People with tall or hard-to-reach windows need a window cleaning robot that they can put on the glass, start and leave alone. It must climb wet, dirty panes with its own water aboard, clean close to the frame, and stop at the edge of glass that has no frame. If the mains fails, it must stay up until someone fetches it. The user lifts it off by hand while it still holds.

The buyer moulds and assembles small household appliances. Its tools have room for two side slides at most. Its line staff drive screws and press parts together, but can't shim or adjust mechanisms.

The mains adapter is given: 24 V, 3.75 A, on a 3.6 mm lead. So is the safety rope, braided polyester of 3.6 mm. Hanging free, the two pull on the robot with 3 N.

| Need | Target or limit |
|---|---|
| Output | 50,000 a year |
| Outside, at rest | 260 x 260 x 90 mm |
| Narrowest framed pane in which it turns on the spot | 400 mm |
| Dry mass | 1.5 kg |
| Strip left unwiped along a frame | 5 mm |
| Water carried | 150 ml |
| Cleaning time | 3 minutes per m² |
| Supply | 24 V, 90 W |
| Hold on the glass without mains | 20 minutes |
| Pull of the safety rope in a fall | 350 N |
| Pull on the handle | 105 N |
| Factory cost | 60 euros |

---

## What climbing asks of the suction

At the mass limit, with a full tank, the weight is (1.5 + 0.15) x 9.81 = 16 N. The cords add 3 N. A wet cloth drags; I allow 10 N. The drive must therefore push with about 30 N. With an assumed friction of 0.5 between rubber and wiped glass, 60 N must press on whatever drives. The cloth and edge sensors need up to 19 N more, so the suction must give about 80 N.

## A square that holds, drives and wipes

| Question | Chosen | Rejected, and why |
|---|---|---|
| Layout | Square pad round a vacuum chamber, two tracks inside | Two turning discs: in 260 mm the largest pair is 152 mm across, and each disc leaves 76² x 0.215 = 1,240 mm² of a corner; the square's notch leaves 22.5² = 506 mm² |
| Pad mounting | Floating carrier | Pad fixed to the base: a thicker cloth takes load from the tracks |
| Edge sensing | Sprung feet | Reflected light: clean glass returns little, and sun disturbs it |
| Reduction | Worm, then planetary | One worm stage of 180:1: at module 0.5 its wheel is 90 mm across, the whole height allowed |

The body is 231 mm square over the feet. Its rounded corners sweep a 319 mm circle, so it turns in the narrowest pane. The pad is 226 mm square and surrounds the tracks, so it wipes their marks.

The seal encloses 160 x 195 mm with rounded corners, or 0.0306 m². At 2.6 kPa that gives 80 N.

## Keeping the load on the tracks

The carrier slides 1 mm each way on four studs. Four springs press it with 4 x 0.106 N/mm x 6.5 mm = 2.8 N. The foam seal adds 3,330 mm² x 2.7 kPa = 9 N, and the feet take 2.8 N. The tracks keep 65 N.

The estimated mass is 1.27 kg, so climbing asks 27 N and a friction of 0.41. Over the carrier's travel I estimate 8 to 16 N on the pad. At 16 N, with the cloth's drag grown in step to 13.6 N, the required friction rises to about 0.50, all that I assumed. Springs of twice the force would press with up to 19 N and ask about 0.57. This is the design's main risk.

## Fan and reserve

A 73 mm impeller at 17,500 rpm has a tip speed of 67 m/s. The 2.6 kPa is 0.48 of density times tip speed squared, which suits nine backward-curved blades. Shaft power is 0.03 N m x 1,833 rad/s = 55 W, from a 65 W brushless motor with two ball bearings. The air leaves through the seam under the lid.

On battery the fan slows to 13,800 rpm. Suction falls with speed squared to 1.6 kPa, or 49 N, and power falls with its cube to about 32 W. Twenty minutes take 10.6 Wh; the pack holds 18.5 V x 0.8 Ah = 14.8 Wh. Worn to 80 %, it still holds 11.8 Wh, or 22 minutes; a pack of 0.65 Ah would then hold 9.6 Wh, or 18 minutes. The boards draw on it too, and a worn pack leaves them 1.2 Wh, so it must be timed.

## Two identical track drives

Each track supplies up to 15 N at a pitch radius of 19.9 mm, or 0.30 N m. Brushless motors with metal gearheads would do this, but the cost aim favours brushed 370 motors and moulded gears. A 40:1 worm and a 4.5:1 planetary stage give 180:1. The motor's 5.8 mN m becomes 5.8 x 180 x 0.48 - 40 = 460 mN m.

The drive axle is a 3 mm steel pin, held at both ends. Belt pull and glass reaction of 43 N bend it to about 150 MPa. A ball bearing takes the worm's thrust both ways. Fixed bores, pins and seats set every gear centre, so nobody adjusts a mesh. The same drive, turned half round, serves the other side.

The worm's lead angle is 4.8 degrees. At an efficiency of 0.52 it isn't quite self-locking in motion. At rest, static friction must hold it; the shorted motor only slows a creep. If the fan's hum makes it creep in trials, the worm needs a smaller lead angle.

The gears sit in a greased case outside the vacuum. Only the output shaft, with the pin inside it, passes into the wet side; an O-ring seals the shaft's journal.

## Finding an edge

A foot at each corner follows the glass. Over an edge it drops 3.5 mm, and a flag on its stem cuts a light beam. By full drop the edge is 95 mm from the robot's middle. At the rear, where the pad's opening ends at 73 mm, 22 mm of pad still seals; at the sides, where it ends at 80 mm, 15 mm. At 69 mm/s the rear's 22 mm leave 0.3 s to stop in; whether that is enough is to be tested. Ramps of 25 degrees lift the foot back.

## Rope, handle and lid

The rope is knotted under a steel plate, which a collar of the lid backs up. It then turns over a rigid grommet. When it runs along the glass, upward and downward forces cancel in the lid. The remaining 350 N sideways is 44 N for each of eight posts, if shared evenly.

The synthetic leather handle lies low and draws out 5 mm at each end when lifted. The 105 N that it must bear exceeds the 80 N suction.

## Water and wiring

A weighted strainer on a thin hose falls to the tank's lower end. A 5 V pump feeds eight 0.4 mm nozzles through a valve that opens at 10 kPa. The water head inside the robot stays under about 2 kPa, so it can't drip through. Pump and nozzle hoses are silicone, 2.6 x 4.4 mm.

Every lead ends in a keyed plug. The speaker's plug is too large for the pump's socket. Power lead and button lead have loops, so the opened lid can lie beside the body. The boards are varnished against damp air.

## Pieces and how they are made

| Pieces | Material | Process and what it asks |
|---|---|---|
| Base, wall, lid, carrier, fan housing, tank, nozzle bar, slider | ABS | Injection moulded; draft, walls mostly 1.6 to 2.2 mm |
| Drive shells and covers, planet carriers, worm wheels, feet | Acetal | Injection moulded; two slides at most; worm wheels hobbed |
| Planets | PA6 | Injection moulded |
| Impeller and shroud | PA6-GF30 | Injection moulded, ultrasonically welded |
| Wheels, button, grommet | PC | Injection moulded |
| Worms | Brass C360 | Turned |
| Tracks | EPDM on polyester cord | Press moulded |
| Pad cloth; seals and pad foam; strap | Fabric; foam; synthetic leather | Die cut |
| Springs; plates | Stainless 304 | Coiled; stamped |
| Plugs for filler and service port | Silicone | Moulded |
| Boards | FR4 | Etched, soldered, varnished |

Motors, pump, battery, switches, bearings, hoses and screws are bought.

## Assembly and service

The drives are built on their gear shells, then screwed into the base. Fan, nozzles, pump and tank follow, then feet, boards and battery. The side wall goes on next. The lid is plugged in, closed and held by eight screws from below. Seal, springs, carrier and pad follow, and the two silicone plugs go in last.

For washing, the pad pulls off its hook tape. To change the battery, remove pad and carrier, then the lid screws.

## Check against the brief

| Target | Verdict |
|---|---|
| 50,000 a year | Not shown: moulded, die-cut and bought pieces and no set-up of gears suit it, but cycle times, mould cavities and line hours have to be worked out |
| 260 x 260 x 90 mm | Met: 231 x 231 x 77 mm |
| Turns in 400 mm | Met: 319 mm |
| 1.5 kg | Met on estimate: 1.27 kg (housing 370 g, drives 320, fan 190, rest 390) |
| Unwiped strip of 5 mm | Met along the sides: 115.5 - 113 = 2.5 mm; missed in the frame's corners, at 22.5 mm |
| 150 ml | To be tested: about 153 ml, filled to the roof, but 0.5 mm of air left under it takes the spare 3 ml; a taller tank would mend that |
| 3 minutes per m² | To be tested: at 69 mm/s and half overlap, straight runs take 128 s |
| 24 V, 90 W | To be tested: fan 65 W, tracks about 12, the rest about 7 |
| 20 minutes' hold | To be tested: 28 % of the charge is left when new, and 10 % when worn, before the boards take their share; with 34 N on the tracks, 17 N of weight and cords asks a friction of 0.5, less what pad and feet hold |
| Rope, 350 N | Missed until the grommet has a rounder bead; then to be tested |
| Handle, 105 N | To be tested |
| 60 euros | Not costed: pieces and assembly still have to be priced; moulded gears, brushed motors and one drive design serve it |

Weak spots, all still open:

- Traction depends on wet friction, and the worst case asks about 0.50, all that I assumed. Whether wet, dirty glass gives that much, and whether the pad wipes and seals under such soft springs, must be tested.
- The feet cost a 22.5 mm square in each framed corner. I ask the buyer whether a hand cloth may finish these.
- The rope turns over a bead of only 1.1 mm radius, which will weaken it. A break could drop the robot on someone: the grommet needs a rounder bead, sized by breaking wet rope over it, and more room in the lid.
- The seal is squeezed by only 10 % at the carrier's lowest point. If it leaks there, its foam must be taller, and the load on the tracks worked out anew.
- Turning on the spot twists the cords. The controller must count the turns with its gyro and undo them.

## What could still let it fall

The rounder bead for the rope isn't yet in the model that follows. Its radius, and the room for it in the lid, have to be worked out before release. The stop at an edge, the grip on wet glass and the hold without mains must also pass their tests first.

design.py (build123d, millimetres) builds the pieces and their assembly, and ends with product, the parts list, where each made piece names the folder of its shop programs. Its other words: bodies: what moves as one, the first standing still; joins: how the copies of a body hold; joints: a tree, each at 0 in the pose drawn; holds_by: the pair that keeps a setting, or hand, or load; lifted: off the floor for this move; stops: copies that meet at the end of a range; couples: gears, screws, belts and cables; rolls: how it runs on the floor; springs: their two ends; cables: drawn only; order: each copy with the way it comes from, and how far; show: about six seconds of the product at work; along: threaded on before the wire is fixed; bends: pressed aside as the other moves; edge: stands at a table's edge; yearly: how many are made in a year; spec: the ratings, loads, sizes and flows of such a product; drives: what moves each axis; tools: tool points with their payload. Part 1 of 3:

FILE: design.py
"""Square tracked window cleaning robot: z is up from the glass, -x is the front, -y the left side."""

import functools
import math

from build123d import *


# Mouldings and screws
WALL = 2
THIN = 1.6
DRAFT = 0.6
RIB = 1.2
SCREW_D = 2.9  # thread-forming, with the pan head of ISO 7049; two diameters or more in each boss
SCREW_LONG = 9.5
SCREW_SHORT = 8
PILOT = 2.3
CLEAR = 3.3
BOSS = 6
BOARD = 1.6
BOARD_HOLE = 3.2
TAPE = (1, 0.7)  # foam tape on motors and pump, free and squeezed
LEAD_IN = 0.3
WELD = (0.8, 0.3)  # base and height of an energy director; each ultrasonic weld is drawn just before it melts and closes
THREAD = (0.6, 0.25, 3)  # sewing thread: width, height, length of a stitch

# Outside
SIZE = 231
CORNER = 87  # centre of the housing's corner radii
SIDE_HALF = 113.7
SIDE_Z = (7, 53)
SIDE_DRAFT = 2.6
LOBE_Z = 11.6
LOBE_R = 9
LOBE_BLEND = (84, 96)  # the lobe grows out of the wall between these
LOBE_TOP = (20, 28)
NOTCH = 93.5
LUG_T = 2.6
LID_HALF = 110.6
LID_RIM = 54.2  # the seam under it lets the fan's air out
LID_SKIRT = 2.6
LID_BEVEL = 40
LID_TOP = 64.5
LID_DOME = 1800
LID_WALL = 2.2
LID_UNDER = LID_TOP - LID_WALL
LID_PLATE = (156, LID_UNDER - 0.6)  # thicker where the strap pulls: diameter and underside
RING_D = 170
RING_GROOVE = (1.6, 0.5)
POSTS = [(x * a, y * b) for a, b in ((104, 50), (74, 104)) for x in (-1, 1) for y in (-1, 1)]
POST_TOP = SIDE_Z[1] - LUG_T
LID_SEAT = POST_TOP + THIN

# On the lid
BUTTON_X = -63
BUTTON_W = 26
BUTTON_R = 5
BUTTON_TOP = 66
BUTTON_FACE = (21, 11)  # the round face, and the angle at which the cap falls away from it
BUTTON_TRAVEL = 0.25
BUTTON_PLAY = 0.3  # under the lid, so that no tolerance presses the switch
BUTTON_FLANGE = (LID_UNDER - BUTTON_PLAY - 1.2, LID_UNDER - BUTTON_PLAY)
BUTTON_BOARD_Z = 54.8
BUTTON_BOARD = (25, 63, 7)  # length, width, shift to the right
BUTTON_SCREWS = [(0, -19.5), (0, 19.5)]
STRAP_W = 25
STRAP_T = 2
STRAP_X = (-45.5, 73)
STRAP_TOP = 77
STRAP_SHOULDER = (35, 40)  # angle and radius
STRAP_HEM = 2
STRAP_TAIL = 16.5
STRAP_SLIDE = 5  # lifted, each end draws out so far, which gives the fingers 20 of room
STRAP_SEAT = 55.2
CLAMP = (24, 10, 1.2)
CLAMP_PITCH = 12
STRAP_CLAMPS = [STRAP_X[0] + 11, STRAP_X[1] - 11]
FILLER = (-75, 72)
FILLER_D = 21
FILLER_TAB = (17, 9)  # reach toward the corner, width at the tip
FILLER_PULL = (10, 8)  # the tab on its inner side: reach of its end's centre, width
FILLER_NAIL = (13, 9.6)  # the recess round the tab
FILLER_SEAT = 62.8
FILLER_T = 2.6
NECK = (13.4, 17)
NECK_GASKET = (23, 3, 2)  # outside, free and squeezed
TETHER_D = 3
TETHER_SEAT = 59.8
GROMMET_X = 94
GROMMET_SEAT = 63.8
GROMMET_FOOT = 58.5
GROMMET = (16, 9.4)
GROMMET_RING = 1.1  # radius of the bead round each cord
CORD_D = 3.6
CORD_PITCH = 6.6
CORD_CLAMP = (94, 30)
CORD_SEAT = 53.4
CORD_GAP = 0.8 * CORD_D  # the clamp squeezes the jacket

# Glass side
PAD_HALF = 113
PAD_LAYERS = (1.5, 1.5, 0.8, 0.5)  # cloth, foam, loops, hooks
PAD_OPENING = (-56, 73, 160)  # front, rear, width
PAD_HEM = 3.5
SLOT_X = -85.5
PAD_SLOT = (178, 11)
FLOOR_Z = 7
FLOOR_TOP = FLOOR_Z + WALL
# The carrier floats. Its springs (2.8 N) and seal (9 N) press the pad on the glass, however thick it is; the feet take 2.8 N; and of the
# 80 N that 2.6 kPa gives inside the seal, 65 N stay on the tracks. Climbing asks 27 N of them, a friction of 0.41
PAD_FLOAT = 1  # each way
CARRIER_Z = (sum(PAD_LAYERS), FLOOR_Z - PAD_FLOAT)
CARRIER_HALF = 111
GUIDES = [(x * 101.5, y * 65) for x in (-1, 1) for y in (-1, 1)]
GUIDE_SEAT = 8  # of the screws whose heads keep the carrier
GUIDE_HEAD = 9
GUIDE_ROOF = 18.1
CUP_D = 13
CUP_TOP = GUIDE_SEAT + PAD_FLOAT + THIN
PAD_SPRING = dict(wire=0.4, outer=8.5, active_coils=4, free_length=14, fitted_length=round(GUIDE_ROOF - CUP_TOP, 2))
SEAL = (-70, 90, 195, 26)  # front, rear, width, radius: it follows the middle of the pad, so that the vacuum leaves the carrier in balance
SEAL_FOAM = (5, 5)  # width and free height, in soft EPDM sponge with half-closed cells: 2.7 kPa at 30 %
SEAL_ROOF = 9.5
HUMP_Z = SEAL_ROOF + THIN  # top of the seal's channel
BASE_HALF = 111
RIM_TOP = 15
GRILLE = [(4 * k, 6 * k) for k in range(2, 9)]  # radius and holes of each ring
GRILLE_HOLE = 2.3
WELL = (106, 22.6)
TRACK_GASKET = (3, 1.5)  # band, thickness
FLOOR_RIB = (44.7, 14.5)  # along the wells: place and top
BULKHEAD = (47.5, 40)  # between the fan's wet air and the boards: place and top

# Corner feet and their sensors
FOOT_W = 21
FOOT_H = 11
FOOT_OUT = 3.5
FOOT_RAMP = (FOOT_OUT + 0.3, 25)  # rise and angle
FOOT_SEAT = 5  # of the spring
STEM_AT = 100
STEM_D = 5.6
STEM_TOP = 31
STEM_KEY = 1.5
DECK_Z = RIM_TOP - WALL
TOWER_D = 9
TOWER_TOP = STEM_TOP - STEM_KEY - FOOT_OUT
VANE_Z = (30.2, 35)
FOOT_SPRING = dict(wire=0.45, outer=7.2, active_coils=9, free_length=13.4, fitted_length=DECK_Z - FOOT_SEAT)
SENSOR_AT = 127.8  # along the diagonal
SENSOR_BOARD = (17, 30)
SENSOR_Z = 18.5
SENSOR_SCREWS = [(-4.2, -10.8), (-4.2, 10.8)]
BARRIER_X = 4
BARRIER_PINS = [(x, y) for x in (-1.27, 1.27) for y in (-5, 5)]

# Track drive, in its own frame: x along the track, y up from the axles, z outward
TRACK_Y = 60
TRACK_W = 15
TRACK_R = 22
T5_PITCH = 5  # T5 tooth form
T5_TOOTH = [(-0.3, 2.5), (0.2, 2.5), (1.2, 1.8)]  # depth and width, from root to tip
T5_GAP = [(-0.3, 3.4), (1.5, 2.1)]
WHEEL_TEETH = 25
TRACK_TEETH = 51
TRACK_FREE = (TRACK_TEETH - WHEEL_TEETH) * T5_PITCH / 4  # half its centre distance as moulded, which is how it is drawn
TRACK_STRETCH = 0.7  # the axles stand so much further apart: 20 N in each run
TRACK_CORD = (0.8, 5, 2.8)  # thickness, turns, pitch
AXLE = TRACK_FREE + TRACK_STRETCH / 2
WHEEL_R = 19.5
WHEEL_HALF = 7.8
WHEEL_BORE = 32.8
WHEEL_SEAT = 2.4
FLANGE = (42, 1.5)
WHEEL_END = WHEEL_HALF + FLANGE[1]
SQUARE = 6.4
SHOULDER_Z = WHEEL_END + 0.1  # of the square shafts
PIN_D = 3  # ISO 2338
PIN_BORE = PIN_D + 0.1  # cored, then drilled straight
PIN_FOOT = -15
PIN_LENGTHS = (50, 32)
MODULE = 0.5
SUN, PLANET, RING, WORM_WHEEL = 12, 15, 42, 40
SHIFT = 0.15
BACKLASH = 0.1
PLANETS = 3
ORBIT = MODULE * (SUN + PLANET) / 2
PLANET_PIN = 3.6
GATE_RECESS = (5.4, 0.4)  # in the gears' faces: keeps the gates' stubs below them
SHELL_IN = 11
SHELL_OUT = SHELL_IN + WALL
SHELL_HALF = 58
SHELL_TOP = 25.5
SHELL_FOOT = FLOOR_TOP + 1 - TRACK_R
SHELL_SCREWS = [(-53, 20.5), (53, 20.5), (0, -6)]
SHELL_LUGS = [(-63, 3), (63, 3)]  # x and z
INNER_LUG = (-26, -17.4)  # this and the gear shell's hold the floor up to the gasket against the vacuum
GEAR_LUGS = [(54, 19.5), (-24, 17.5)]
LUG_Z = (16, 19)
O_RING = (9, 1.5)  # on the carrier's journal
GLAND = (1.25, 1.9)  # depth and length
DISC_Z = (SHELL_OUT + 0.1, SHELL_OUT + 2.3)
RING_TOP = 22
SUN_TOP = RING_TOP + 0.4
WORM_Z = 26
WORM_PITCH_D = 6
WORM_L = 9
WORM_Y = (MODULE * WORM_WHEEL + WORM_PITCH_D) / 2
WORM_WHEEL_W = 5
HUB_TOP = 29.9
GEAR_ROOM = 11.1
BEARING = (2, 6, 3)  # 692, at the worm's far end; it takes the thrust both ways
BEARING_X = 7  # from the worm's middle
COVER_SCREWS = [(9, -4.9), (-2, 30.9), (38, 22.7)]
MOTOR_D = 24.4
MOTOR_L = 30.8
MOTOR_BOSS = (6.4, 1.7)
MOTOR_SHAFT = (2, 23.5)
MOTOR_FACE = AXLE - GEAR_ROOM - WALL
MOTOR_REAR = MOTOR_FACE - MOTOR_L
CRADLES = (MOTOR_FACE - 6, MOTOR_REAR + 7)
PLANETARY_RATIO = 1 + RING / SUN
RATIO = WORM_WHEEL * PLANETARY_RATIO

# Fan
INLET_GASKET = (69, 80, 3)
TRAY_Z = 15
CASING_Z = TRAY_Z + WALL
ROOF_Z = 31
VOLUTE = (38.6, 1.4)  # first radius of the four arcs, and its growth a quarter turn
TONGUE = -25.8
OUTLET_X = 33
VOLUTE_TURN = 190  # it blows forward, against the tank's wall and away from the boards
FAN_SCREWS = [(35, 34), (35, -34), (-34, -33), (-45, 11)]
EYE_D = 33
IMPELLER_D = 73
SHROUD_Z = 19
BLADE_Z = (20.4, 28)
BLADES = 9
BLADE_SWEEP = 50
FAN_SHAFT = (4, 3.5)  # diameter, over the flat
HUB_Z = BLADE_Z[0] + 1
FAN_THREAD = (HUB_Z + 0.3, HUB_Z - 5)  # M3, for the lock nut
FAN_MOTOR_Z = 39.5
FAN_MOTOR_PCD = 43
FAN_MOTOR_FLANGE = (50, 1.5)
FAN_MOTOR_SPIGOT = 14
GUARD = (53, 11, 1.8)  # the wall round the motor: inside width, reach toward the rear, thickness at the root
GUARD_TOP = LID_PLATE[1] - 1
GUARD_SLOT = 5
GUARD_VENTS = (4, 12)  # count and pitch
GUARD_NOTCH = (STRAP_W + 3, STRAP_SEAT - STRAP_T - 2.7)  # width and floor
TAP_AT = (42.5, 24)

# Water
TANK_Z = (22.5, 51.5)
TANK_PLAN = [(-98, -69), (-83, -84), (-60, -84), (-60, -31), (-49, -31), (-49, 31), (-60, 31), (-60, 84), (-83, 84), (-98, 69)]
TANK_SCREWS = [(-103, -25), (-103, 25), (-54.5, -39), (-54.5, 39)]
TANK_OUTLET = (-71, 0)  # in the middle, so that the strainer falls to either end
TANK_VENT = (-90, 55)
BARB = (1.1, 3.2, 5)  # bore, outside, length
HOSE = (2.6, 4.4)
PICKUP = (2, 3)  # a thin-walled hose, which the strainer's weight bends
PICKUP_NIPPLE = 2.7
ELBOW = (5, 3, 4)  # body, and the spigot's diameter and length
BAR = (168, 9)
BAR_Z = (1.5, 5.4)
NOZZLES = 8
NOZZLE_PITCH = 21
NOZZLE_D = 0.4  # so narrow that all eight flow when the bar stands upright
BAR_SCREWS = [-45, 45]
BAR_SEAT = 14.5
PUMP_AT = (-57, -90.5, 20)  # middle of its face
PUMP_HEAD = (17, 16)
PUMP_MOTOR = (15.5, 19)
PUMP_PORTS = 7
PUMP_CLAMP_X = -44
PUMP_CLAMP_PITCH = 26.4
PUMP_ARCH = PUMP_HEAD[0] + 2 * TAPE[1]
VALVE_AT = (-77.5, -60, 17.5)
VALVE = (7, 10)
STRAINER = (9, 15)
STRAINER_Y = 64

# Electrics
PANEL_X = 61
SLIDER_Y = 17
SLIDER_SLOT = (11.4, 26)
SLIDER_PLAY = 0.4  # at each end, so that the switch always reaches its detent
SERVICE_Y = -15.5
SERVICE_SLOT = (11.4, 27)
LAMP_Y = 32.8
LIGHT_PIPE = 3
POCKET = (15, 67, 2.5)  # inside length, width, shift to the right
SWITCH_BOARD_Z = 21.4
SWITCH_BOARD = (21, 88)
SWITCH_GASKET = 2
SWITCH_SCREWS = [(0, -40), (0, 40)]
MAIN_AT = (78.5, 0, 29)
MAIN_BOARD = (39, 140)
MAIN_SCREWS = [(0, -65.5), (0, 65.5), (15, -24), (15, 19)]
SPEAKER_AT = (82, -44.5, 17)
BATTERY = (44, 23, 43.5)
BATTERY_AT = (43.5, 93.5)
BATTERY_PAD = (40, 18, 3)
BATTERY_Z = HUMP_Z + 2
BATTERY_FENCE = 22
ANCHOR_AT = (103.5, -CORD_PITCH / 2, 44)
ANCHOR = (11, 31, 2)
ANCHOR_TONGUE = 14  # width
EYE_X = GROMMET_X - ANCHOR_AT[0]  # the rope runs straight up to the grommet
ANCHOR_SCREWS = [(0, -10.5), (0, 10.5)]
ROPE_EYE = 5.6
ROPE_BUSH = (8, 1)  # flange
VACUUM_SENSOR = (-13.5, 18)  # on the main board

# JST wire-to-board plugs: pitch, body past the end pins, its two sides from the row of pins, height, height when mated, hole
JST = {"PH": (2, 1.95, -1.7, 2.8, 6, 8, 0.75), "XH": (2.5, 2.45, -2.35, 3.4, 7, 9.8, 0.95), "VH": (3.96, 2.9, -4.5, 5.2, 9.7, 16.5, 1.7)}
FRONT_ROW, REAR_ROW = -16, 14
SOCKETS = {  # board, series, ways and the middle of the row of pins, which runs along y
    "supply": ("main", "VH", 2, REAR_ROW - 1.5, 47),
    "battery": ("main", "XH", 3, REAR_ROW, 33),
    "fan": ("main", "XH", 6, FRONT_ROW + 0.5, -2),
    "pump": ("main", "PH", 2, FRONT_ROW, -63),
    "speaker": ("main", "XH", 2, REAR_ROW, -38),  # its plug is too large for the pump's socket
    "left motor": ("main", "PH", 6, FRONT_ROW, -37.5),
    "right motor": ("main", "PH", 6, FRONT_ROW, 46.5),
    "rear right": ("main", "PH", 3, REAR_ROW, 61),
    "front right": ("main", "PH", 3, FRONT_ROW, 61),
    "front left": ("main", "PH", 3, FRONT_ROW, -52),
    "rear left": ("main", "PH", 3, REAR_ROW, -61),
    "button": ("main", "PH", 5, FRONT_ROW, 32),
    "panel": ("main", "PH", 7, FRONT_ROW, -20),
    "switch board": ("switch", "PH", 7, -5.5, -24.5),
    "corner board": ("corner", "PH", 3, -5, 0),
    "button board": ("button", "PH", 5, 6, 24),
}

# Start switch, as sold
TACT_W = 6  # body, both ways
TACT_H = 4.3  # height of the button's top over the board
TACT_HB = 3.5  # height of the body over the board
TACT_BUTTON = 3.5  # button diameter
TACT_RIM = 4.3  # height of the button's round part; below H if a square head for a cap stands on it
TACT_SQ = 0.0  # side of the square head, 0 if none
TACT_PX = 8  # terminals apart along x, middle of hole or pad
TACT_PY = 4.5  # terminals apart along y
TACT_LEG = 0.7  # terminal width
TACT_PIN = 0  # terminal length below the board's top, 0 for surface mount
TACT_SPAN = 9  # width over the terminals

# Power switch, as sold
SLIDE_L = 12.7  # body length along the travel
SLIDE_W = 6.9  # body width
SLIDE_H = 8  # body height, along the lever
SLIDE_TURN = 0  # 0: lever up from the board, 90: lever level with the board
SLIDE_MID = 4.0  # height of the body's middle above the board
SLIDE_LEVER = 4  # how far the lever stands out
SLIDE_LEVER_X = 4  # lever size along the travel
SLIDE_LEVER_Y = 3  # lever size across
SLIDE_TRAVEL = 4  # travel from one position to the next
SLIDE_WAYS = 2  # positions
SLIDE_PINS = [[-4.7, 0], [0, 0], [4.7, 0]]  # pins' places on the board, x and y
SLIDE_PEGS = []  # x of the frame's solder legs, if it has them
SLIDE_PIN = 1.2  # pin width

# Loudspeaker, as sold
SPEAKER_D = 28  # outside diameter
SPEAKER_H = 5  # depth over all
SPEAKER_RIM = 2  # width of the gasket on the rim
SPEAKER_RIM_H = 0.6  # gasket thickness
SPEAKER_TRAY = 2.6  # basket depth, rim to floor
SPEAKER_FLOOR = 22  # diameter of the basket's floor
SPEAKER_CUP = 13.5  # magnet cup diameter
SPEAKER_VENT = 2.2  # vents in the floor


def polar(radius, degrees, centre=(0, 0)):
    return centre[0] + radius * math.cos(math.radians(degrees)), centre[1] + radius * math.sin(math.radians(degrees))


def lean(height, taper=DRAFT):
    return height * math.tan(math.radians(taper))


def rounded(length, width, radius=0, at=((0, 0),)):
    with BuildSketch() as sketch:
        with Locations(*at):
            RectangleRounded(length, width, radius) if radius else Rectangle(length, width)
    return sketch.sketch


def discs(diameter, at=((0, 0),)):
    with BuildSketch() as sketch:
        with Locations(*at):
            Circle(diameter / 2)
    return sketch.sketch


def polygon(points, radius=0, grow=0):
    with BuildSketch() as sketch:
        Polygon(*points, align=None)
        if grow:
            offset(amount=grow, kind=Kind.INTERSECTION)
        if radius:
            fillet(sketch.vertices(), radius)
    return sketch.sketch


def link(a, b, width):
    """A round-ended bar from a to b."""
    with BuildSketch() as sketch:
        SlotCenterPoint(((a[0] + b[0]) / 2, (a[1] + b[1]) / 2), b, width)
    return sketch.sketch


def housing_plan(half):
    return rounded(2 * half, 2 * half, half - CORNER)


def corner_squares(start, radius=1):
    return rounded(40, 40, radius, [(x * (start + 20), y * (start + 20)) for x in (-1, 1) for y in (-1, 1)])


def prism(sketch, z0, z1, taper=0, mode=Mode.ADD, plane=Plane.XY):
    """Extrudes a sketch from z0 to z1; a taper narrows it toward z1."""
    start, way = plane.offset(z0), plane.z_dir * math.copysign(1, z1 - z0)
    solids = [Solid.extrude(start * face, way * abs(z1 - z0)) for face in sketch.faces()]
    if taper:
        solids = [s.draft([f for f in s.faces() if abs(f.normal_at().dot(way)) < 0.01], Plane(start.origin, z_dir=way), taper) for s in solids]
    return add(solids, mode=mode)


def cut(sketch, z0, z1, taper=0, plane=Plane.XY):
    return prism(sketch, z0, z1, taper, Mode.SUBTRACT, plane)


def turned(points, at=Plane.XY, mode=Mode.ADD):
    """Revolves an outline of (radius, height) about the z axis of a plane."""
    section = Plane(at.origin, at.x_dir, -at.y_dir)
    return revolve([section * face for face in polygon(points).faces()], Axis(at.origin, at.z_dir), mode=mode)


def bosses(at, root, face, depth):
    """Screw bosses that stand from root to face, with their pilot holes."""
    way = math.copysign(1, face - root)
    prism(discs(BOSS + 2 * lean(abs(face - root)), at), root, face, DRAFT)
    cut(discs(PILOT, at), face, face - way * depth, DRAFT)


def pin_hole(diameter, at, mouth, end):
    """A straight bore along z, with a lead-in at its mouth."""
    radius, way = diameter / 2, math.copysign(1, end - mouth)
    turned([(0, mouth), (radius + LEAD_IN, mouth), (radius, mouth + way * LEAD_IN), (radius, end), (0, end)], upward(*at, 0), Mode.SUBTRACT)


def barb(at, outside=BARB[1]):
    """The barbed port of a bought part, on a plane; its bore is cut with the passage that it opens."""
    ridge, end = outside / 2, BARB[2]
    turned([(0, 0), (ridge - 0.2, 0), (ridge - 0.2, end / 2), (ridge + 0.05, end / 2), (ridge - 0.3, end), (0, end)], at)


def nipple(at, outside=BARB[1]):
    """A plain port, which leaves a mould without a slide."""
    turned([(0, 0), (outside / 2, 0), (outside / 2 - 0.05, BARB[2] - 0.6), (outside / 2 - 0.15, BARB[2]), (0, BARB[2])], at)


def energy_director(plan, inset, root):
    """A ridge that stands up from root, and runs so far inside the outline plan(0)."""
    base, height = WELD
    with BuildPart() as ridge:
        prism(plan(inset - base / 2), root, root + height, 45)
        cut(plan(inset + base / 2 - height), root + height, root, 45)
    add(ridge.part)


def upward(x, y, z):
    return Plane((x, y, z), (1, 0, 0), (0, 0, 1))


def downward(x, y, z):
    return Plane((x, y, z), (1, 0, 0), (0, 0, -1))


def shifted(points, by):
    return [(x + by[0], y + by[1]) for x, y in points]


QUARTERS = [Rot(0, 0, 90 * k) for k in range(4)]
DIAGONALS = [Rot(0, 0, 45 + 90 * k) for k in range(4)]


# ---------------------------------------------------------------- Lid and side wall


def filler_plan(grow=0):
    """The filler cap's teardrop about the tank's neck, its tip toward the front right corner."""
    big, small, reach = FILLER_D / 2 + grow, FILLER_TAB[1] / 2 + grow, FILLER_TAB[0]
    tip, spread = polar(reach, 135), math.degrees(math.acos((big - small) / reach))
    with BuildSketch() as plan:
        with BuildLine():
            ThreePointArc(polar(big, 135 + spread), polar(big, -45), polar(big, 135 - spread))
            Line(polar(big, 135 - spread), polar(small, 135 - spread, tip))
            ThreePointArc(polar(small, 135 - spread, tip), polar(small, 135, tip), polar(small, 135 + spread, tip))
            Line(polar(small, 135 + spread, tip), polar(big, 135 + spread))
        make_face()
    return plan.sketch


def filler_tab(size, grow=0):
    return link((0, 0), polar(size[0], -45), size[1] + 2 * grow)


def grommet_plan(grow=0, x=0):
    reach = (GROMMET[0] - GROMMET[1]) / 2
    return link((x, -reach), (x, reach), GROMMET[1] + 2 * grow)


def clamp_screws(x, y=0, across=True):
    return [(x, y + s * CLAMP_PITCH / 2) if across else (x + s * CLAMP_PITCH / 2, y) for s in (-1, 1)]


@functools.cache
def lid_body(inset):
    """The lid as a solid, or what lies so far inside its skin: skirt, bevel and a top that falls away outside the ring."""
    knee, top = LID_RIM + LID_SKIRT - lean(inset, LID_BEVEL / 2), LID_TOP - inset
    with BuildPart() as body:
        prism(housing_plan(LID_HALF - inset), LID_RIM, knee, 1.5)
        prism(housing_plan(LID_HALF - inset - lean(knee - LID_RIM, 1.5)), knee, LID_TOP + 3, LID_BEVEL)
        with Locations((0, 0, top - math.sqrt(LID_DOME**2 - RING_D**2 / 4))):
            Sphere(LID_DOME, rotation=(0, 90, 0), mode=Mode.INTERSECT)
        fillet(body.faces().filter_by(GeomType.SPHERE)[0].edges(), 5 - inset)
        cut(discs(RING_D + 10), top, top + 3)
    return body.part


def make_lid():
    inside = LID_UNDER + 0.3
    tether = polar(FILLER_TAB[0], 135, FILLER)
    with BuildPart() as stubs:  # bosses for the housing screws, under the bevel
        prism(discs(BOSS + 2 * lean(LID_TOP - LID_SEAT), POSTS), LID_TOP, LID_SEAT, DRAFT)
        add(lid_body(LID_WALL / 2), mode=Mode.INTERSECT)
        prism(discs(BOSS + 2 * lean(LID_RIM - LID_SEAT), POSTS), LID_RIM, LID_SEAT, DRAFT)
    with BuildPart() as collar:  # takes the grommet's shank, stands on the rope anchor, and is open toward the power lead
        foot = ANCHOR_AT[2] + ANCHOR[2]
        prism(grommet_plan(0.6, GROMMET_X), inside, foot, DRAFT)
        cut(grommet_plan(-1, GROMMET_X), foot, GROMMET_FOOT, DRAFT)
        cut(rounded(*GROMMET, at=[(GROMMET_X, GROMMET[1] / 2 + 1)]), foot, GROMMET_FOOT, DRAFT)
    with BuildPart() as lid:
        add(lid_body(0))
        add(lid_body(LID_WALL), mode=Mode.SUBTRACT)
        with BuildSketch(Plane.XZ):  # ring groove
            with Locations((RING_D / 2, LID_TOP + RING_GROOVE[0] / 2 - RING_GROOVE[1])):
                Circle(RING_GROOVE[0] / 2)
        revolve(axis=Axis.Z, mode=Mode.SUBTRACT)
        add(stubs.part)
        prism(discs(LID_PLATE[0]), LID_UNDER, LID_PLATE[1], 70)
        cut(rounded(BUTTON_W + 4.6, BUTTON_W + 4.6, BUTTON_R + 2.3, [(BUTTON_X, 0)]), LID_PLATE[1], LID_UNDER)  # room for the button's flange
        cut(discs(PILOT, POSTS), LID_SEAT, LID_SEAT + SCREW_LONG - 1.5, DRAFT)
        prism(Pos(*FILLER) * filler_plan(1.5), LID_UNDER - 0.3, FILLER_SEAT - WALL)  # flat seat of the filler cap
        prism(Pos(*FILLER) * filler_tab(FILLER_NAIL, 1.3), inside, FILLER_SEAT - WALL)
        prism(discs(NECK_GASKET[0] - 1.4, [FILLER]), FILLER_SEAT - WALL, TANK_Z[1] + NECK_GASKET[2], DRAFT)  # presses the neck's gasket
        prism(discs(BOSS, [tether]), FILLER_SEAT - WALL, TETHER_SEAT)  # the tether's barb snaps under it
        cut(Pos(*FILLER) * filler_plan(0.4), FILLER_SEAT, LID_TOP + 1)
        cut(Pos(*FILLER) * filler_tab(FILLER_NAIL), FILLER_SEAT, LID_TOP + 1)
        cut(discs(NECK[1] + 1, [FILLER]), TANK_Z[1], LID_TOP, DRAFT)
        cut(discs(TETHER_D, [tether]), LID_SEAT, LID_TOP)
        cut(rounded(BUTTON_W + 0.6, BUTTON_W + 0.6, BUTTON_R + 0.3, [(BUTTON_X, 0)]), LID_UNDER, LID_TOP)
        bosses(shifted(BUTTON_SCREWS, (BUTTON_X, 0)), inside, BUTTON_BOARD_Z + BOARD, SCREW_SHORT - 1.1)
        cut(rounded(STRAP_T + 1.2, STRAP_W + 1, 0.8, [(x - math.copysign(0.3, x), 0) for x in STRAP_X]), LID_PLATE[1], LID_TOP)
        for x in STRAP_CLAMPS:  # the strap's slotted ends slide on these bosses, between the rib and a plate
            prism(rounded(RIB + 0.2, STRAP_W, at=[(x, 0)]), inside, STRAP_SEAT, DRAFT)
            bosses(clamp_screws(x), inside, STRAP_SEAT - STRAP_T, SCREW_LONG - 0.6)
        add(collar.part)
        cut(grommet_plan(0.2, GROMMET_X), GROMMET_SEAT, LID_TOP + 1)
        cut(grommet_plan(-1.3, GROMMET_X), GROMMET_SEAT, LID_SEAT, DRAFT)
        prism(rounded(CLAMP_PITCH, RIB + 0.2, at=[CORD_CLAMP]), inside, CORD_SEAT + CORD_GAP, DRAFT)  # saddle for the power lead
        bosses(clamp_screws(*CORD_CLAMP, across=False), inside, CORD_SEAT, SCREW_LONG - 0.6)
        keeper = BATTERY_Z + BATTERY[2] + BATTERY_PAD[2] - 1  # cross that holds the battery down
        prism(rounded(BATTERY_PAD[0] - 8, RIB + 0.3, at=[BATTERY_AT]), inside, keeper, DRAFT)
        prism(rounded(RIB + 0.3, BATTERY_PAD[1] - 4, at=shifted([(-11, 0), (11, 0)], BATTERY_AT)), inside, keeper, DRAFT)
    return lid.part


@functools.cache
def side_body(inset):
    """The side wall as a solid, or what lies so far inside its skin, with a lobe flaring out at each corner."""
    edge, radius = SIZE / 2 - inset, SIDE_HALF - CORNER - inset
    low, high = LOBE_TOP[0] - inset, LOBE_TOP[1] - inset / 2
    start = edge - 3.8
    with BuildSketch() as plan:
        Polygon((LOBE_BLEND[0] - 6, start), (LOBE_BLEND[0] - 6, LOBE_BLEND[0] - 6), (start, LOBE_BLEND[0] - 6), (edge, LOBE_BLEND[1]), (edge, edge),
                (LOBE_BLEND[1], edge), align=None)
        fillet(plan.vertices().sort_by_distance((edge, edge))[0], LOBE_R - inset)
        fillet([plan.vertices().sort_by_distance(p)[0] for p in ((edge, LOBE_BLEND[1]), (LOBE_BLEND[1], edge))], 20)
    with BuildSketch(Plane((CORNER, CORNER, 0), (1, 0, 0), (0, -1, 0))) as flare:
        with BuildLine():
            Polyline((radius + 5.5, low), (radius + 13, low), (radius + 13, 0), (0, 0), (0, high), (radius - 1.5, high))
            RadiusArc((radius - 1.5, high), (radius + 5.5, low), -9)
        make_face()
    with BuildPart() as lobe:
        revolve(flare.sketch, Axis((CORNER, CORNER, 0), (0, 0, 1)), 90)
        extrude(flare.sketch, 12, (0, -1, 0))
        extrude(flare.sketch.rotate(Axis((CORNER, CORNER, 0), (0, 0, 1)), 90), 12, (-1, 0, 0))
        prism(rounded(12, 12, at=[(CORNER - 6, CORNER - 6)]), 0, high)
        prism(plan.sketch, SIDE_Z[0], LOBE_TOP[1] + 1, DRAFT, Mode.INTERSECT)
    with BuildPart() as body:
        prism(housing_plan(SIDE_HALF - inset), *SIDE_Z, SIDE_DRAFT)
        add([turn * lobe.part for turn in QUARTERS])
    return body.part


def make_side_wall():
    with BuildPart() as wall:
        add(side_body(0))
        chamfer(wall.faces().sort_by(Axis.Z)[-1].edges(), 0.5)
        add(side_body(WALL), mode=Mode.SUBTRACT)
        cut(corner_squares(NOTCH - 0.3), SIDE_Z[0], LOBE_Z, 4)
        with BuildSketch() as lugs:  # they lie between the base's posts and the lid
            for x, y in POSTS:
                add(link((x, y), (1.2 * x, y) if abs(x) > abs(y) else (x, 1.2 * y), 10))
            add(housing_plan(SIDE_HALF - lean(SIDE_Z[1] - SIDE_Z[0], SIDE_DRAFT) - WALL / 2), mode=Mode.INTERSECT)
        prism(lugs.sketch, POST_TOP, SIDE_Z[1])
        cut(discs(BOSS + 0.4, POSTS), LID_SEAT, SIDE_Z[1])
        cut(discs(CLEAR, POSTS), POST_TOP, LID_SEAT)
    return wall.part


@functools.cache
def button_crown(inset):
    """What lies above the cap's top, or above a face so far under it."""
    face, top = BUTTON_FACE[0] / 2, BUTTON_TOP - inset
    with BuildPart() as crown:
        turned([(0, top), (face, top), (BUTTON_W, top - lean(BUTTON_W - face, BUTTON_FACE[1])), (BUTTON_W, BUTTON_TOP + 1), (0, BUTTON_TOP + 1)])
    return crown.part


def make_button():
    face = BUTTON_TOP - THIN
    with BuildPart() as hollow:
        prism(rounded(BUTTON_W - 3, BUTTON_W - 3, BUTTON_R - 1.5), BUTTON_FLANGE[0], BUTTON_TOP, 1)
        add(button_crown(THIN), mode=Mode.SUBTRACT)
    with BuildPart() as button:
        prism(rounded(BUTTON_W, BUTTON_W, BUTTON_R), BUTTON_FLANGE[1], BUTTON_TOP, 1)
        add(button_crown(0), mode=Mode.SUBTRACT)
        prism(rounded(BUTTON_W + 2.6, BUTTON_W + 2.6, BUTTON_R + 1.3), *BUTTON_FLANGE)  # flange under the lid
        add(hollow.part, mode=Mode.SUBTRACT)
        prism(discs(3), face, BUTTON_BOARD_Z + BOARD + TACT_H, 1)  # bears on the switch
        prism(discs(2.2, [(x, y) for x in (-8.5, 8.5) for y in (-8.5, 8.5)]), face, BUTTON_BOARD_Z + BOARD + 1, 1)  # legs keep it from tipping
    return button.part


def strap_runs():
    """From the middle of the crown down to a tail: each straight run with the angle and radius of the bend after it."""
    angle, radius = STRAP_SHOULDER
    sin, cos, ease = math.sin(math.radians(angle)), math.cos(math.radians(angle)), STRAP_T + 0.2
    curl = (STRAP_TOP - STRAP_SEAT - radius * (1 - cos) - ease * sin) / (1 + cos)  # through the slot and back under the lid
    crown = (STRAP_X[1] - STRAP_X[0]) / 2 - radius * sin - ease * cos - curl * (1 - sin)
    return [(crown, angle, radius), (ease, 180 - angle, curl), (STRAP_TAIL, 0, 0)]


def strap_line(runs, out=0):
    """The strap's middle line, or one that lies so far outside it."""
    with BuildLine() as path:
        at, way = Vector(0, STRAP_TOP - STRAP_T / 2 + out), Vector(1, 0)
        for run, angle, radius in runs:
            at = Line(at, at + way * run) @ 1
            if angle:
                bend = JernArc(at, way, radius + out, -angle)
                at, way = bend @ 1, bend % 1
        mirror(about=Plane.YZ)
    return path.wire()


def make_strap():
    hole = STRAP_CLAMPS[1] - sum(STRAP_X) / 2
    with BuildPart() as strap:
        with BuildSketch(Plane.XZ):
            trace(strap_line(strap_runs()), STRAP_T)
        extrude(amount=STRAP_W / 2, both=True)
        for side in (-1, 1):
            for x, y in clamp_screws(side * hole):
                cut(link((x, y), (x - side * STRAP_SLIDE, y), BOSS + 0.4), STRAP_SEAT - STRAP_T, STRAP_SEAT)
    return strap.part


def make_strap_seam():
    """A row of stitches along the strap's edge, from slot to slot."""
    (width, height, stitch), (crown, (ease, _, curl), _) = THREAD, strap_runs()
    runs = [crown, (ease, 90 - STRAP_SHOULDER[0], curl)]
    dips = strap_line(runs, STRAP_T / 2 + 2 * height)
    count = round(dips.length / stitch)
    with BuildPart() as seam:
        with BuildSketch(Plane.XZ):
            trace(strap_line(runs, (STRAP_T + height) / 2), height)
            with Locations(*[dips @ (k / count) for k in range(1, count)]):
                Circle(1.7 * height, mode=Mode.SUBTRACT)
        extrude(amount=width / 2, both=True)
    return seam.part


def make_filler_plug():
    tether, under = polar(FILLER_TAB[0], 135), TETHER_SEAT - FILLER_SEAT
    with BuildPart() as plug:
        prism(filler_plan(), 0, FILLER_T)
        fillet(plug.faces().sort_by(Axis.Z)[-1].edges(), 0.8)
        prism(filler_tab(FILLER_PULL), 0, FILLER_T - 0.9)
        turned([(0, FILLER_T), (7.5, FILLER_T), (7, FILLER_T - 0.4), (0, FILLER_T - 0.4)], mode=Mode.SUBTRACT)
        bung = NECK[0] / 2 + 0.3
        turned([(bung - 2, 0), (bung, 0), (bung, -5), (bung - 0.8, -6), (bung - 2, -6)])
        turned([(0, 0), (TETHER_D / 2, 0), (TETHER_D / 2, under), (TETHER_D / 2 + 0.5, under), (TETHER_D / 2 + 0.5, under - 0.5), (0.8, under - 2.5),
                (0, under - 2.5)], upward(*tether, 0))
    return plug.part


def make_cord_grommet():
    """Rigid: in a fall the rope turns over its bead, and its shank spreads that on the lid."""
    cords, bore, foot = [(0, -CORD_PITCH / 2), (0, CORD_PITCH / 2)], CORD_D + 0.4, GROMMET_FOOT - GROMMET_SEAT
    ring = bore / 2 + GROMMET_RING - 0.05
    with BuildPart() as grommet:
        prism(grommet_plan(), 0, 1.2)
        chamfer(grommet.faces().sort_by(Axis.Z)[-1].edges(), 0.3)
        prism(grommet_plan(-1.35), 0, foot, DRAFT)
        chamfer(grommet.faces().sort_by(Axis.Z)[0].edges(), LEAD_IN)
        cut(discs(2 * ring, cords), GROMMET_RING - 0.1, 1.2)
        with Locations(*[(x, y, GROMMET_RING + 0.1) for x, y in cords]):
            Torus(ring, GROMMET_RING)
        cut(discs(bore, cords), 0, 2 * GROMMET_RING)
        cut(discs(bore - 2 * lean(foot, 1), cords), foot, 0, 1)
    return grommet.part


def make_neck_gasket():
    """What is spilt in filling stays outside."""
    return foam_cut(discs(NECK_GASKET[0]), discs(NECK[1] - 0.5), NECK_GASKET[1])


def foot_plan(inset=0):
    """About the stem, which stands inboard of the foot's middle."""
    low, high = SIZE / 2 - FOOT_W - STEM_AT + inset, SIZE / 2 - STEM_AT - inset
    with BuildSketch() as plan:
        Polygon((low, low), (high, low), (high, high), (low, high), align=None)
        corners = plan.vertices().sort_by_distance((high, high))
        fillet(corners[0], LOBE_R - inset)
        fillet([plan.vertices().sort_by_distance(c)[0] for c in corners[1:]], 2.2 - inset)
    return plan.sketch


def stem_key(play=0):
    with BuildSketch() as key:
        Circle(STEM_D / 2 + play)
        Rectangle(STEM_D + 1, STEM_D - 1.2 + 2 * play, mode=Mode.INTERSECT)
    return key.sketch


def foot_ramps(lift=0):
    """Bevels both inboard sides of the sole: a foot that has dropped rides back over the edge of the glass on them."""
    start, (rise, angle) = SIZE / 2 - FOOT_W - STEM_AT - 1, FOOT_RAMP
    top = rise + lift + lean(1, angle)
    for plane in (Plane.XZ, Plane.YZ):
        cut(polygon([(start, -1), (start + lean(top + 1, 90 - angle), -1), (start, top)]), -FOOT_W, FOOT_W, plane=plane)


def make_corner_foot():
    with BuildPart() as hollow:
        prism(foot_plan(1.5), FOOT_H, WALL, DRAFT)
        foot_ramps(WALL)
        cut(discs(STEM_D + 0.28), 0, FOOT_SEAT, DRAFT)
        for turn in QUARTERS[:2]:  # ribs seat the spring
            cut(turn * rounded(FOOT_SPRING["outer"] + 1.4, RIB + 0.1), 0, FOOT_SEAT, DRAFT)
    with BuildPart() as foot:
        prism(foot_plan(), FOOT_H, 0, DRAFT)
        fillet(foot.faces().sort_by(Axis.Z)[0].edges(), 1.2)
        foot_ramps()
        add(hollow.part, mode=Mode.SUBTRACT)
        prism(discs(STEM_D + 0.2), FOOT_SEAT, STEM_TOP - STEM_KEY, 0.52)
        prism(Rot(0, 0, 45) * stem_key(-0.15), STEM_TOP - STEM_KEY, STEM_TOP)
        cut(discs(PILOT + 0.1), STEM_TOP, FOOT_SEAT, 0.52)  # the pilot cores the stem, and the sole stays smooth
    return foot.part


def pad_outline(half=PAD_HALF, inset=0):
    edge, notch = half - inset, NOTCH - 0.5 - inset
    corner = [(edge, notch), (notch, notch), (notch, edge)]
    return polygon([(x * a, y * b) for x, y in ((1, 1), (-1, 1), (-1, -1), (1, -1)) for a, b in corner[:: x * y]], 3)


def pad_opening(grow=0):
    front, rear, width = PAD_OPENING
    return rounded(rear - front + 2 * grow, width + 2 * grow, 4 + grow, [((front + rear) / 2, 0)])


def pad_plan(half=PAD_HALF):
    """The frame of the pad: notched for the feet, open for the chamber and the nozzle bar."""
    with BuildSketch() as plan:
        add(pad_outline(half))
        add(pad_opening(), mode=Mode.SUBTRACT)
        add(rounded(PAD_SLOT[1], PAD_SLOT[0], 4, [(SLOT_X, 0)]), mode=Mode.SUBTRACT)
    return plan.sketch


def band(outer, inner):
    with BuildSketch() as plan:
        add(outer)
        add(inner, mode=Mode.SUBTRACT)
    return plan.sketch


def pad_seams(width):
    """Along the pad's outer edge, and round its opening."""
    near, far = PAD_HEM - width / 2, PAD_HEM + width / 2
    return band(pad_outline(inset=near), pad_outline(inset=far)), band(pad_opening(far), pad_opening(near))


def pad_layer(thickness, half=PAD_HALF):
    with BuildPart() as layer:
        prism(pad_plan(half), 0, thickness)
    return layer.part


def make_pad_cloth():
    with BuildPart() as cloth:
        prism(pad_plan(), 0, PAD_LAYERS[0])
        for seam in pad_seams(2 * THREAD[0]):  # the stitches draw the pile in
            cut(seam, 0, 0.15)
    return cloth.part


def make_outer_seam():
    return foam_cut(pad_seams(THREAD[0])[0], None, THREAD[1])


def make_inner_seam():
    return foam_cut(pad_seams(THREAD[0])[1], None, THREAD[1])


def make_pad_foam():
    return pad_layer(PAD_LAYERS[1])


def make_pad_loops():
    return pad_layer(PAD_LAYERS[2])


def make_hook_tape():
    with BuildPart() as tape:
        prism(pad_plan(CARRIER_HALF), 0, PAD_LAYERS[3])
        cut(discs(CUP_D - 3, GUIDES), 0, PAD_LAYERS[3])
    return tape.part


def make_pad_carrier():
    """Its cups slide on four studs of the base, hide the screws' heads and seat the springs."""
    with BuildPart() as carrier:
        prism(pad_plan(CARRIER_HALF), *CARRIER_Z)
        prism(discs(CUP_D, GUIDES), CARRIER_Z[1], CUP_TOP, 1)
        cut(discs(CUP_D - 3, GUIDES), CARRIER_Z[0], CUP_TOP - THIN, 1)
        for at in GUIDES:
            pin_hole(BOSS + 0.7, at, CUP_TOP, CUP_TOP - THIN)
    return carrier.part


def seal_plan(width):
    front, rear, across, radius = SEAL
    return band(*[rounded(rear - front + w, across + w, radius + w / 2, [((front + rear) / 2, 0)]) for w in (width, -width)])


def make_pad_seal():
    return foam_cut(seal_plan(SEAL_FOAM[0]), None, SEAL_FOAM[1])


def make_clamp_plate():
    with BuildPart() as plate:
        prism(rounded(*CLAMP[:2], 2), 0, CLAMP[2])
        cut(discs(CLEAR, clamp_screws(0, across=False)), 0, CLAMP[2])
    return plate.part


def make_rope_anchor():
    """Screwed to the base; in a fall its tongue bears on a collar of the lid, where the rope turns over."""
    x, y, tongue = ANCHOR[0] / 2, ANCHOR[1] / 2, ANCHOR_TONGUE / 2
    side = [(x, y), (-x, y), (-x, tongue), (EYE_X - tongue - 1, tongue)]
    with BuildPart() as plate:
        prism(polygon(side + [(a, -b) for a, b in reversed(side)], 2), 0, ANCHOR[2])
        cut(discs(CLEAR, ANCHOR_SCREWS), 0, ANCHOR[2])
        cut(discs(ROPE_EYE, [(EYE_X, 0)]), 0, ANCHOR[2])
    return plate.part


def make_sensor_flag():
    """On the foot's stem, its vane along -x; its underside stops the foot on the tower."""
    foot, web = STEM_TOP - STEM_KEY, STEM_TOP + WALL
    with BuildPart() as flag:
        prism(discs(TOWER_D), VANE_Z[0], foot, DRAFT)
        prism(discs(TOWER_D), *VANE_Z, DRAFT)
        prism(rounded(10, RIB + 0.2, at=[(-TOWER_D / 2 - 4, 0)]), *VANE_Z, DRAFT)
        cut(discs(BOSS + 0.3), VANE_Z[1], web, DRAFT)
        cut(stem_key(-0.05), foot, STEM_TOP)
        cut(discs(CLEAR), STEM_TOP, web)
    return flag.part


def coil(sizes):
    with BuildPart() as spring:
        prism(discs(sizes["outer"]), 0, sizes["fitted_length"])
        cut(discs(sizes["outer"] - 2 * sizes["wire"]), 0, sizes["fitted_length"])
    return spring.part


def make_foot_spring():
    return coil(FOOT_SPRING)


def make_pad_spring():
    return coil(PAD_SPRING)


# ---------------------------------------------------------------- Base

DRIVES = [Plane((0, side * TRACK_Y, TRACK_R), (-side, 0, 0), (0, side, 0)).location for side in (-1, 1)]  # left, right
SENSORS = [turn * Pos(SENSOR_AT, 0, SENSOR_Z) for turn in DIAGONALS]
PUMP_SCREWS = [(PUMP_CLAMP_X, PUMP_AT[1] + side * PUMP_CLAMP_PITCH / 2) for side in (-1, 1)]
DRIVE_SCREWS = [tuple((drive * Pos(x, 0, z)).position)[:2] for drive in DRIVES for x, z in [*SHELL_LUGS, INNER_LUG, *GEAR_LUGS]]
CORNER_SCREWS = [tuple((board * Pos(x, y)).position)[:2] for board in SENSORS for x, y in SENSOR_SCREWS]
PANEL = (PANEL_X, POCKET[2])
SLIDER_TRACK = 14


def posts(at, top, core, roof, hole):
    """Tall posts, cored from below, where the pad carrier or the nozzle bar covers them."""
    prism(discs(core + 2 * THIN, at), FLOOR_Z, top, DRAFT)
    cut(discs(core, at), FLOOR_Z, top - roof, DRAFT)
    cut(discs(hole, at), top, top - roof, DRAFT)


def floor_bosses(at, top, floor=FLOOR_TOP):
    bosses(at, FLOOR_TOP, top, top - floor + 0.4)


def fence(length, width, at, top):
    """A thin wall on the floor round a room of that size."""
    prism(rounded(length + 2 * THIN, width + 2 * THIN, 1 + THIN, [at]), FLOOR_TOP, top, DRAFT)
    cut(rounded(length + 2 * lean(top - FLOOR_TOP), width + 2 * lean(top - FLOOR_TOP), 1, [at]), top, FLOOR_TOP, DRAFT)


def cradle(x, y, z, diameter, along_x=True):
    """A rib with a half-round seat for a part whose axis runs through x, y, z."""
    size = (THIN, diameter + 3) if along_x else (diameter + 3, THIN)
    prism(rounded(*size, at=[(x, y)]), FLOOR_TOP, z - diameter / 6, DRAFT)
    cut(discs(diameter), -THIN, THIN, plane=Plane((x, y, z), z_dir=(1, 0, 0) if along_x else (0, 1, 0)))

def make_base():
    stems = [(x * STEM_AT, y * STEM_AT) for x in (-1, 1) for y in (-1, 1)]
    bar_screws = [(SLOT_X, y) for y in BAR_SCREWS]
    with BuildSketch() as tray:
        add(housing_plan(BASE_HALF - WALL))
        add(corner_squares(NOTCH - WALL, 1 + WALL), mode=Mode.SUBTRACT)
    with BuildPart() as base:
        prism(housing_plan(BASE_HALF), RIM_TOP, FLOOR_Z, 1)
        cut(corner_squares(NOTCH), FLOOR_Z, DECK_Z, 1)  # rooms for the feet
        cut(tray.sketch, RIM_TOP, FLOOR_TOP, 1)
        prism(discs(TOWER_D, stems), RIM_TOP, TOWER_TOP, DRAFT)
        cut(discs(STEM_D + 0.35, stems), DECK_Z, TOWER_TOP, DRAFT)
        for x, y in POSTS:  # webs tie the posts to the rim
            prism(rounded(4, 8, at=[(math.copysign(107.8, x), y)]) if abs(x) > abs(y) else rounded(8, 4, at=[(x, math.copysign(107.8, y))]), FLOOR_TOP, RIM_TOP, DRAFT)
        prism(rounded(RIB, 2 * TRACK_Y + 6, at=[(x, 0) for x, _ in SHELL_LUGS]), FLOOR_TOP, FLOOR_RIB[1], DRAFT)  # ribs against the vacuum, from lug to lug
        prism(rounded(2 * SHELL_LUGS[1][0], RIB, at=[(0, -FLOOR_RIB[0]), (0, FLOOR_RIB[0])]), FLOOR_TOP, FLOOR_RIB[1], DRAFT)
        prism(rounded(THIN + 0.1, 2 * FLOOR_RIB[0], at=[(BULKHEAD[0], 0)]), FLOOR_TOP, BULKHEAD[1], DRAFT)
        posts(POSTS, POST_TOP, 7.2, WALL, CLEAR)
        posts(shifted(ANCHOR_SCREWS, ANCHOR_AT), ANCHOR_AT[2], 4.4, SCREW_LONG, PILOT)
        posts(bar_screws, BAR_SEAT + WALL, BOSS + 0.6, WALL, CLEAR)
        prism(discs(CUP_D + 1 + 2 * THIN, GUIDES), FLOOR_TOP, GUIDE_ROOF + THIN, DRAFT)  # pockets for the carrier's cups, each with its stud
        turned([(INLET_GASKET[1] / 2 + 0.3, FLOOR_TOP), (INLET_GASKET[1] / 2 + 1.5, FLOOR_TOP), (INLET_GASKET[1] / 2 + 1.4, FLOOR_TOP + 1.6),
                (INLET_GASKET[1] / 2 + 0.4, FLOOR_TOP + 1.6)])
        fence(*POCKET[:2], PANEL, SWITCH_BOARD_Z - 1.3)
        fence(BATTERY[0] + 1, BATTERY[1] + 1, BATTERY_AT, BATTERY_FENCE)
        cut(rounded(11, 11, at=DRIVE_SCREWS[-1:]), BATTERY_FENCE, LUG_Z[0] - 0.5, 1)  # for a lug of the right drive
        prism(rounded(BATTERY[0] + 2, RIB, at=shifted([(0, -7.5), (0, -3.5)], BATTERY_AT)), FLOOR_TOP, HUMP_Z)  # the battery's bed
        seat, rim = SPEAKER_AT[2] - 1.1, SPEAKER_D / 2 + 0.1
        turned([(rim - 1.5, FLOOR_TOP), (rim + 1.2, FLOOR_TOP), (rim + 1.05, SPEAKER_AT[2]), (rim, SPEAKER_AT[2]), (rim, seat), (rim - 1.4, seat)],
                upward(*SPEAKER_AT[:2], 0))
        cut(rounded(6, 6, at=[(SPEAKER_AT[0] + rim, SPEAKER_AT[1] + 2)]), SPEAKER_AT[2], FLOOR_TOP, 1)  # for the speaker's lead
        cradle(PUMP_CLAMP_X - 7, *PUMP_AT[1:], PUMP_HEAD[0])
        cradle(PUMP_AT[0] + PUMP_HEAD[1] + 10, *PUMP_AT[1:], PUMP_MOTOR[0])
        cradle(*VALVE_AT, VALVE[0], along_x=False)
        prism(seal_plan(SEAL_FOAM[0] + 4), FLOOR_TOP, HUMP_Z)  # over the channel for the pad's seal
        floor_bosses(CORNER_SCREWS, SENSOR_Z, HUMP_Z + 0.4)
        floor_bosses(shifted(MAIN_SCREWS, MAIN_AT), MAIN_AT[2], HUMP_Z + 0.4)
        floor_bosses(DRIVE_SCREWS, LUG_Z[0])
        floor_bosses(FAN_SCREWS, TRAY_Z)
        floor_bosses(TANK_SCREWS, TANK_Z[0])
        floor_bosses(shifted(SWITCH_SCREWS, PANEL), SWITCH_BOARD_Z)
        floor_bosses(PUMP_SCREWS, PUMP_AT[2])
        cut(seal_plan(SEAL_FOAM[0] + 1), FLOOR_Z, SEAL_ROOF)
        cut(discs(CUP_D + 1, GUIDES), FLOOR_Z, GUIDE_ROOF, DRAFT)
        bosses(GUIDES, GUIDE_ROOF, GUIDE_SEAT, GUIDE_ROOF - GUIDE_SEAT)
        nipple(upward(*TAP_AT, FLOOR_TOP))  # for the vacuum sensor
        cut(discs(BARB[0], [TAP_AT]), FLOOR_Z, FLOOR_TOP + BARB[2])
        cut(rounded(19, 52, 1.5, [(-45, 0)]), FLOOR_Z, FLOOR_Z + 0.3)  # recess for the rating plate
        with BuildSketch(Plane.XY.offset(FLOOR_Z)):  # all that goes through the floor
            for radius, count in GRILLE:
                with PolarLocations(radius, count):
                    Circle(GRILLE_HOLE / 2)
            with Locations((0, -TRACK_Y), (0, TRACK_Y)):
                RectangleRounded(*WELL, 1)
            with Locations((PANEL_X, SLIDER_Y)):
                RectangleRounded(*SLIDER_SLOT, 1)
            with Locations((PANEL_X, SERVICE_Y)):
                RectangleRounded(*SERVICE_SLOT, 1)
            with Locations((PANEL_X, LAMP_Y)):
                Circle(LIGHT_PIPE / 2 - 0.025)
            add(link((SLOT_X, 0), (SLOT_X, -BARB[2] - 1), ELBOW[1] + 4))  # the nozzle bar's elbow comes up through it
        extrude(amount=WALL, mode=Mode.SUBTRACT)
    return base.part


def make_power_slider():
    knob, ledge = (SLIDER_SLOT[0] - 0.5, SLIDER_SLOT[1] - SLIDE_TRAVEL - 2 * SLIDER_PLAY), FLOOR_TOP + 0.1
    with BuildPart() as slider:
        prism(rounded(*knob, 1), ledge, FLOOR_Z - 0.3)
        prism(rounded(SLIDER_TRACK, SLIDER_SLOT[1] + 1.6, 1, [(0, -SLIDE_TRAVEL / 2)]), ledge, ledge + 1.2)  # switched on, it covers the whole slot
        cut(rounded(knob[0] - 3, knob[1] - 3, 0.6), ledge + 1.2, FLOOR_Z + 1.2, 1)
        prism(rounded(6, 7, 1), FLOOR_Z + 1.2, SWITCH_BOARD_Z - SLIDE_H - 0.2, DRAFT)  # socket for the switch's lever
        cut(rounded(SLIDE_LEVER_Y + 0.2, SLIDE_LEVER_X + 0.2), SWITCH_BOARD_Z - SLIDE_H, SWITCH_BOARD_Z - SLIDE_H - SLIDE_LEVER, DRAFT)
        prism(rounded(knob[0] - 3, 1, at=[(0, y) for y in (-5, -2.5, 0, 2.5, 5)]), FLOOR_Z - 0.3, FLOOR_Z - 0.8, 15)  # grip
    return slider.part


def make_service_plug():
    across, along = SERVICE_SLOT
    with BuildPart() as plug:
        prism(rounded(across + 1.6, along + 1.6, 1.8), FLOOR_Z, FLOOR_Z - 1.2)
        prism(rounded(6, 2.4, 0.8, [(0, -along / 2)]), FLOOR_Z - 1.2, FLOOR_Z - 2.2, 10)  # for a fingernail
        prism(rounded(across + 0.3, along + 0.3, 1.1), FLOOR_Z, FLOOR_TOP)
        prism(rounded(across + 1, along + 1, 1.5), FLOOR_TOP, FLOOR_TOP + 1.5, 25)
        cut(rounded(across - 3.4, along - 3.4, 1), FLOOR_TOP + 1.5, FLOOR_Z + 0.6)
    return plug.part


def foam_cut(outer, inner, thickness):
    with BuildPart() as foam:
        prism(outer, 0, thickness)
        if inner:
            cut(inner, 0, thickness)
    return foam.part


def make_track_gasket():
    return foam_cut(rounded(2 * SHELL_HALF + 2, WELL[1] + 2 * TRACK_GASKET[0], 1), rounded(*WELL, 1), TRACK_GASKET[1])


def make_inlet_gasket():
    return foam_cut(discs(INLET_GASKET[1]), discs(INLET_GASKET[0]), INLET_GASKET[2])


def make_switch_gasket():
    return foam_cut(rounded(POCKET[0] + 5, POCKET[1] + 5, 3), rounded(POCKET[0] - 1, POCKET[1] - 1, 1), SWITCH_GASKET)


def make_battery_pad():
    return foam_cut(rounded(*BATTERY_PAD[:2], 2), None, BATTERY_PAD[2])


# ---------------------------------------------------------------- Track drive


def gear(teeth, shift=0, tip=1, root=1.25, play=BACKLASH / 2, bore=0):
    """Involute teeth of 20 degrees, one of them on +x."""
    pitch, angle = MODULE * teeth / 2, math.radians(20)
    base, outer, inner = pitch * math.cos(angle), pitch + MODULE * (tip + shift), pitch - MODULE * (root - shift)
    start = max(base, inner)

    def half(r):
        roll = math.acos(base / max(r, base))
        return math.degrees((math.pi / 2 + 2 * shift * math.tan(angle) - play / MODULE) / teeth + math.tan(angle) - angle - math.tan(roll) + roll)

    with BuildLine() as tooth:
        for side in (-1, 1):
            ThreePointArc(*[polar(r, side * half(r)) for r in (start, (start + outer) / 2, outer)])
            if inner < start:
                Line(*[polar(r, side * half(start)) for r in (inner, start)])
        Line(polar(outer, -half(outer)), polar(outer, half(outer)))
        Line(polar(inner, half(start)), polar(inner, 360 / teeth - half(start)))
    with BuildSketch() as wheel:
        make_face([edge.rotate(Axis.Z, 360 * k / teeth) for k in range(teeth) for edge in tooth.edges()])
        if bore:
            Circle(bore / 2, mode=Mode.SUBTRACT)
    return wheel.sketch


def t5_teeth(form, places):
    """Trapezoids that point inward from the wheel's outside, at each place."""
    flank = [(-depth, width / 2) for depth, width in form]
    with BuildSketch() as teeth:
        with Locations(*places):
            Polygon(*flank, *[(x, -y) for x, y in reversed(flank)], align=None)
    return teeth.sketch


def track_loop(radius):
    return link((-TRACK_FREE, 0), (TRACK_FREE, 0), 2 * radius)


def make_track_cord():
    """Wound on the mould's core, so that it lies on the pitch line."""
    size, turns, pitch = TRACK_CORD
    half = (turns - 1) * pitch / 2
    with BuildPart() as cord:
        for k in range(turns):
            prism(band(track_loop(WHEEL_R + size), track_loop(WHEEL_R)), k * pitch - half - size / 2, k * pitch - half + size / 2)
        prism(rounded(size, size, at=[(TRACK_FREE - 3 * T5_PITCH / 4 - T5_PITCH / 2, WHEEL_R + size / 2)]), -half, half)
    return cord.part


def make_track():
    """Smooth outside; 51 T5 teeth inside."""
    wrap, places = WHEEL_TEETH * T5_PITCH / 4, []
    for k in range(-(TRACK_TEETH // 2), TRACK_TEETH // 2 + 1):
        run, side = abs(k) * T5_PITCH, math.copysign(1, k)
        straight = min(max(run - wrap, 0), 2 * TRACK_FREE)
        angle = side * 90 * (run - straight) / wrap
        places.append(Location(polar(WHEEL_R, angle, (TRACK_FREE - straight, 0)), angle))
    with BuildPart() as track:
        prism(track_loop(TRACK_R), -TRACK_W / 2, TRACK_W / 2)
        chamfer(track.edges().filter_by(Plane.XY), 0.5)
        cut(track_loop(WHEEL_R), -TRACK_W / 2, TRACK_W / 2)
        prism(t5_teeth(T5_TOOTH, places), -TRACK_W / 2, TRACK_W / 2)
        add(make_track_cord(), mode=Mode.SUBTRACT)
    return track.part


def lug(x, z, width, root, tip):
    """Drafted along the pull, and at its size where the screw at z goes through."""
    prism(rounded(width, LUG_Z[1] - LUG_Z[0] + 2 * lean(abs(z - root)), at=[(x, sum(LUG_Z) / 2 - TRACK_R)]), root, tip, DRAFT)


def make_wheel():
    """A ribbed cup; its hub takes the square shaft over the whole width."""
    hole = SQUARE + 0.1
    with BuildSketch() as rim:
        Circle(WHEEL_R)
        add(t5_teeth(T5_GAP, PolarLocations(WHEEL_R, WHEEL_TEETH).locations), mode=Mode.SUBTRACT)
    with BuildPart() as wheel:
        prism(discs(FLANGE[0]), -WHEEL_END, -WHEEL_HALF)
        prism(rim.sketch, -WHEEL_HALF, WHEEL_HALF, DRAFT)
        cut(discs(WHEEL_BORE), WHEEL_HALF, WHEEL_HALF - WHEEL_SEAT)
        cut(discs(WHEEL_BORE), WHEEL_HALF - WHEEL_SEAT, -WHEEL_HALF + 0.3, 1)
        energy_director(lambda inset: discs(WHEEL_BORE - 2 * inset), -0.7, WHEEL_HALF)
        prism(discs(SQUARE + 5.4), -WHEEL_HALF, WHEEL_END, DRAFT)
        for angle in range(0, 180, 60):
            prism(Rot(0, 0, angle) * rounded(WHEEL_BORE + 1, RIB + 0.1), -WHEEL_HALF, 2, DRAFT)
        cut(rounded(hole, hole, 0.7), WHEEL_END, -WHEEL_END, DRAFT)
        cut(rounded(hole + 2 * LEAD_IN, hole + 2 * LEAD_IN, 0.7 + LEAD_IN), WHEEL_END, WHEEL_END - 2 * LEAD_IN, 30)
    return wheel.part
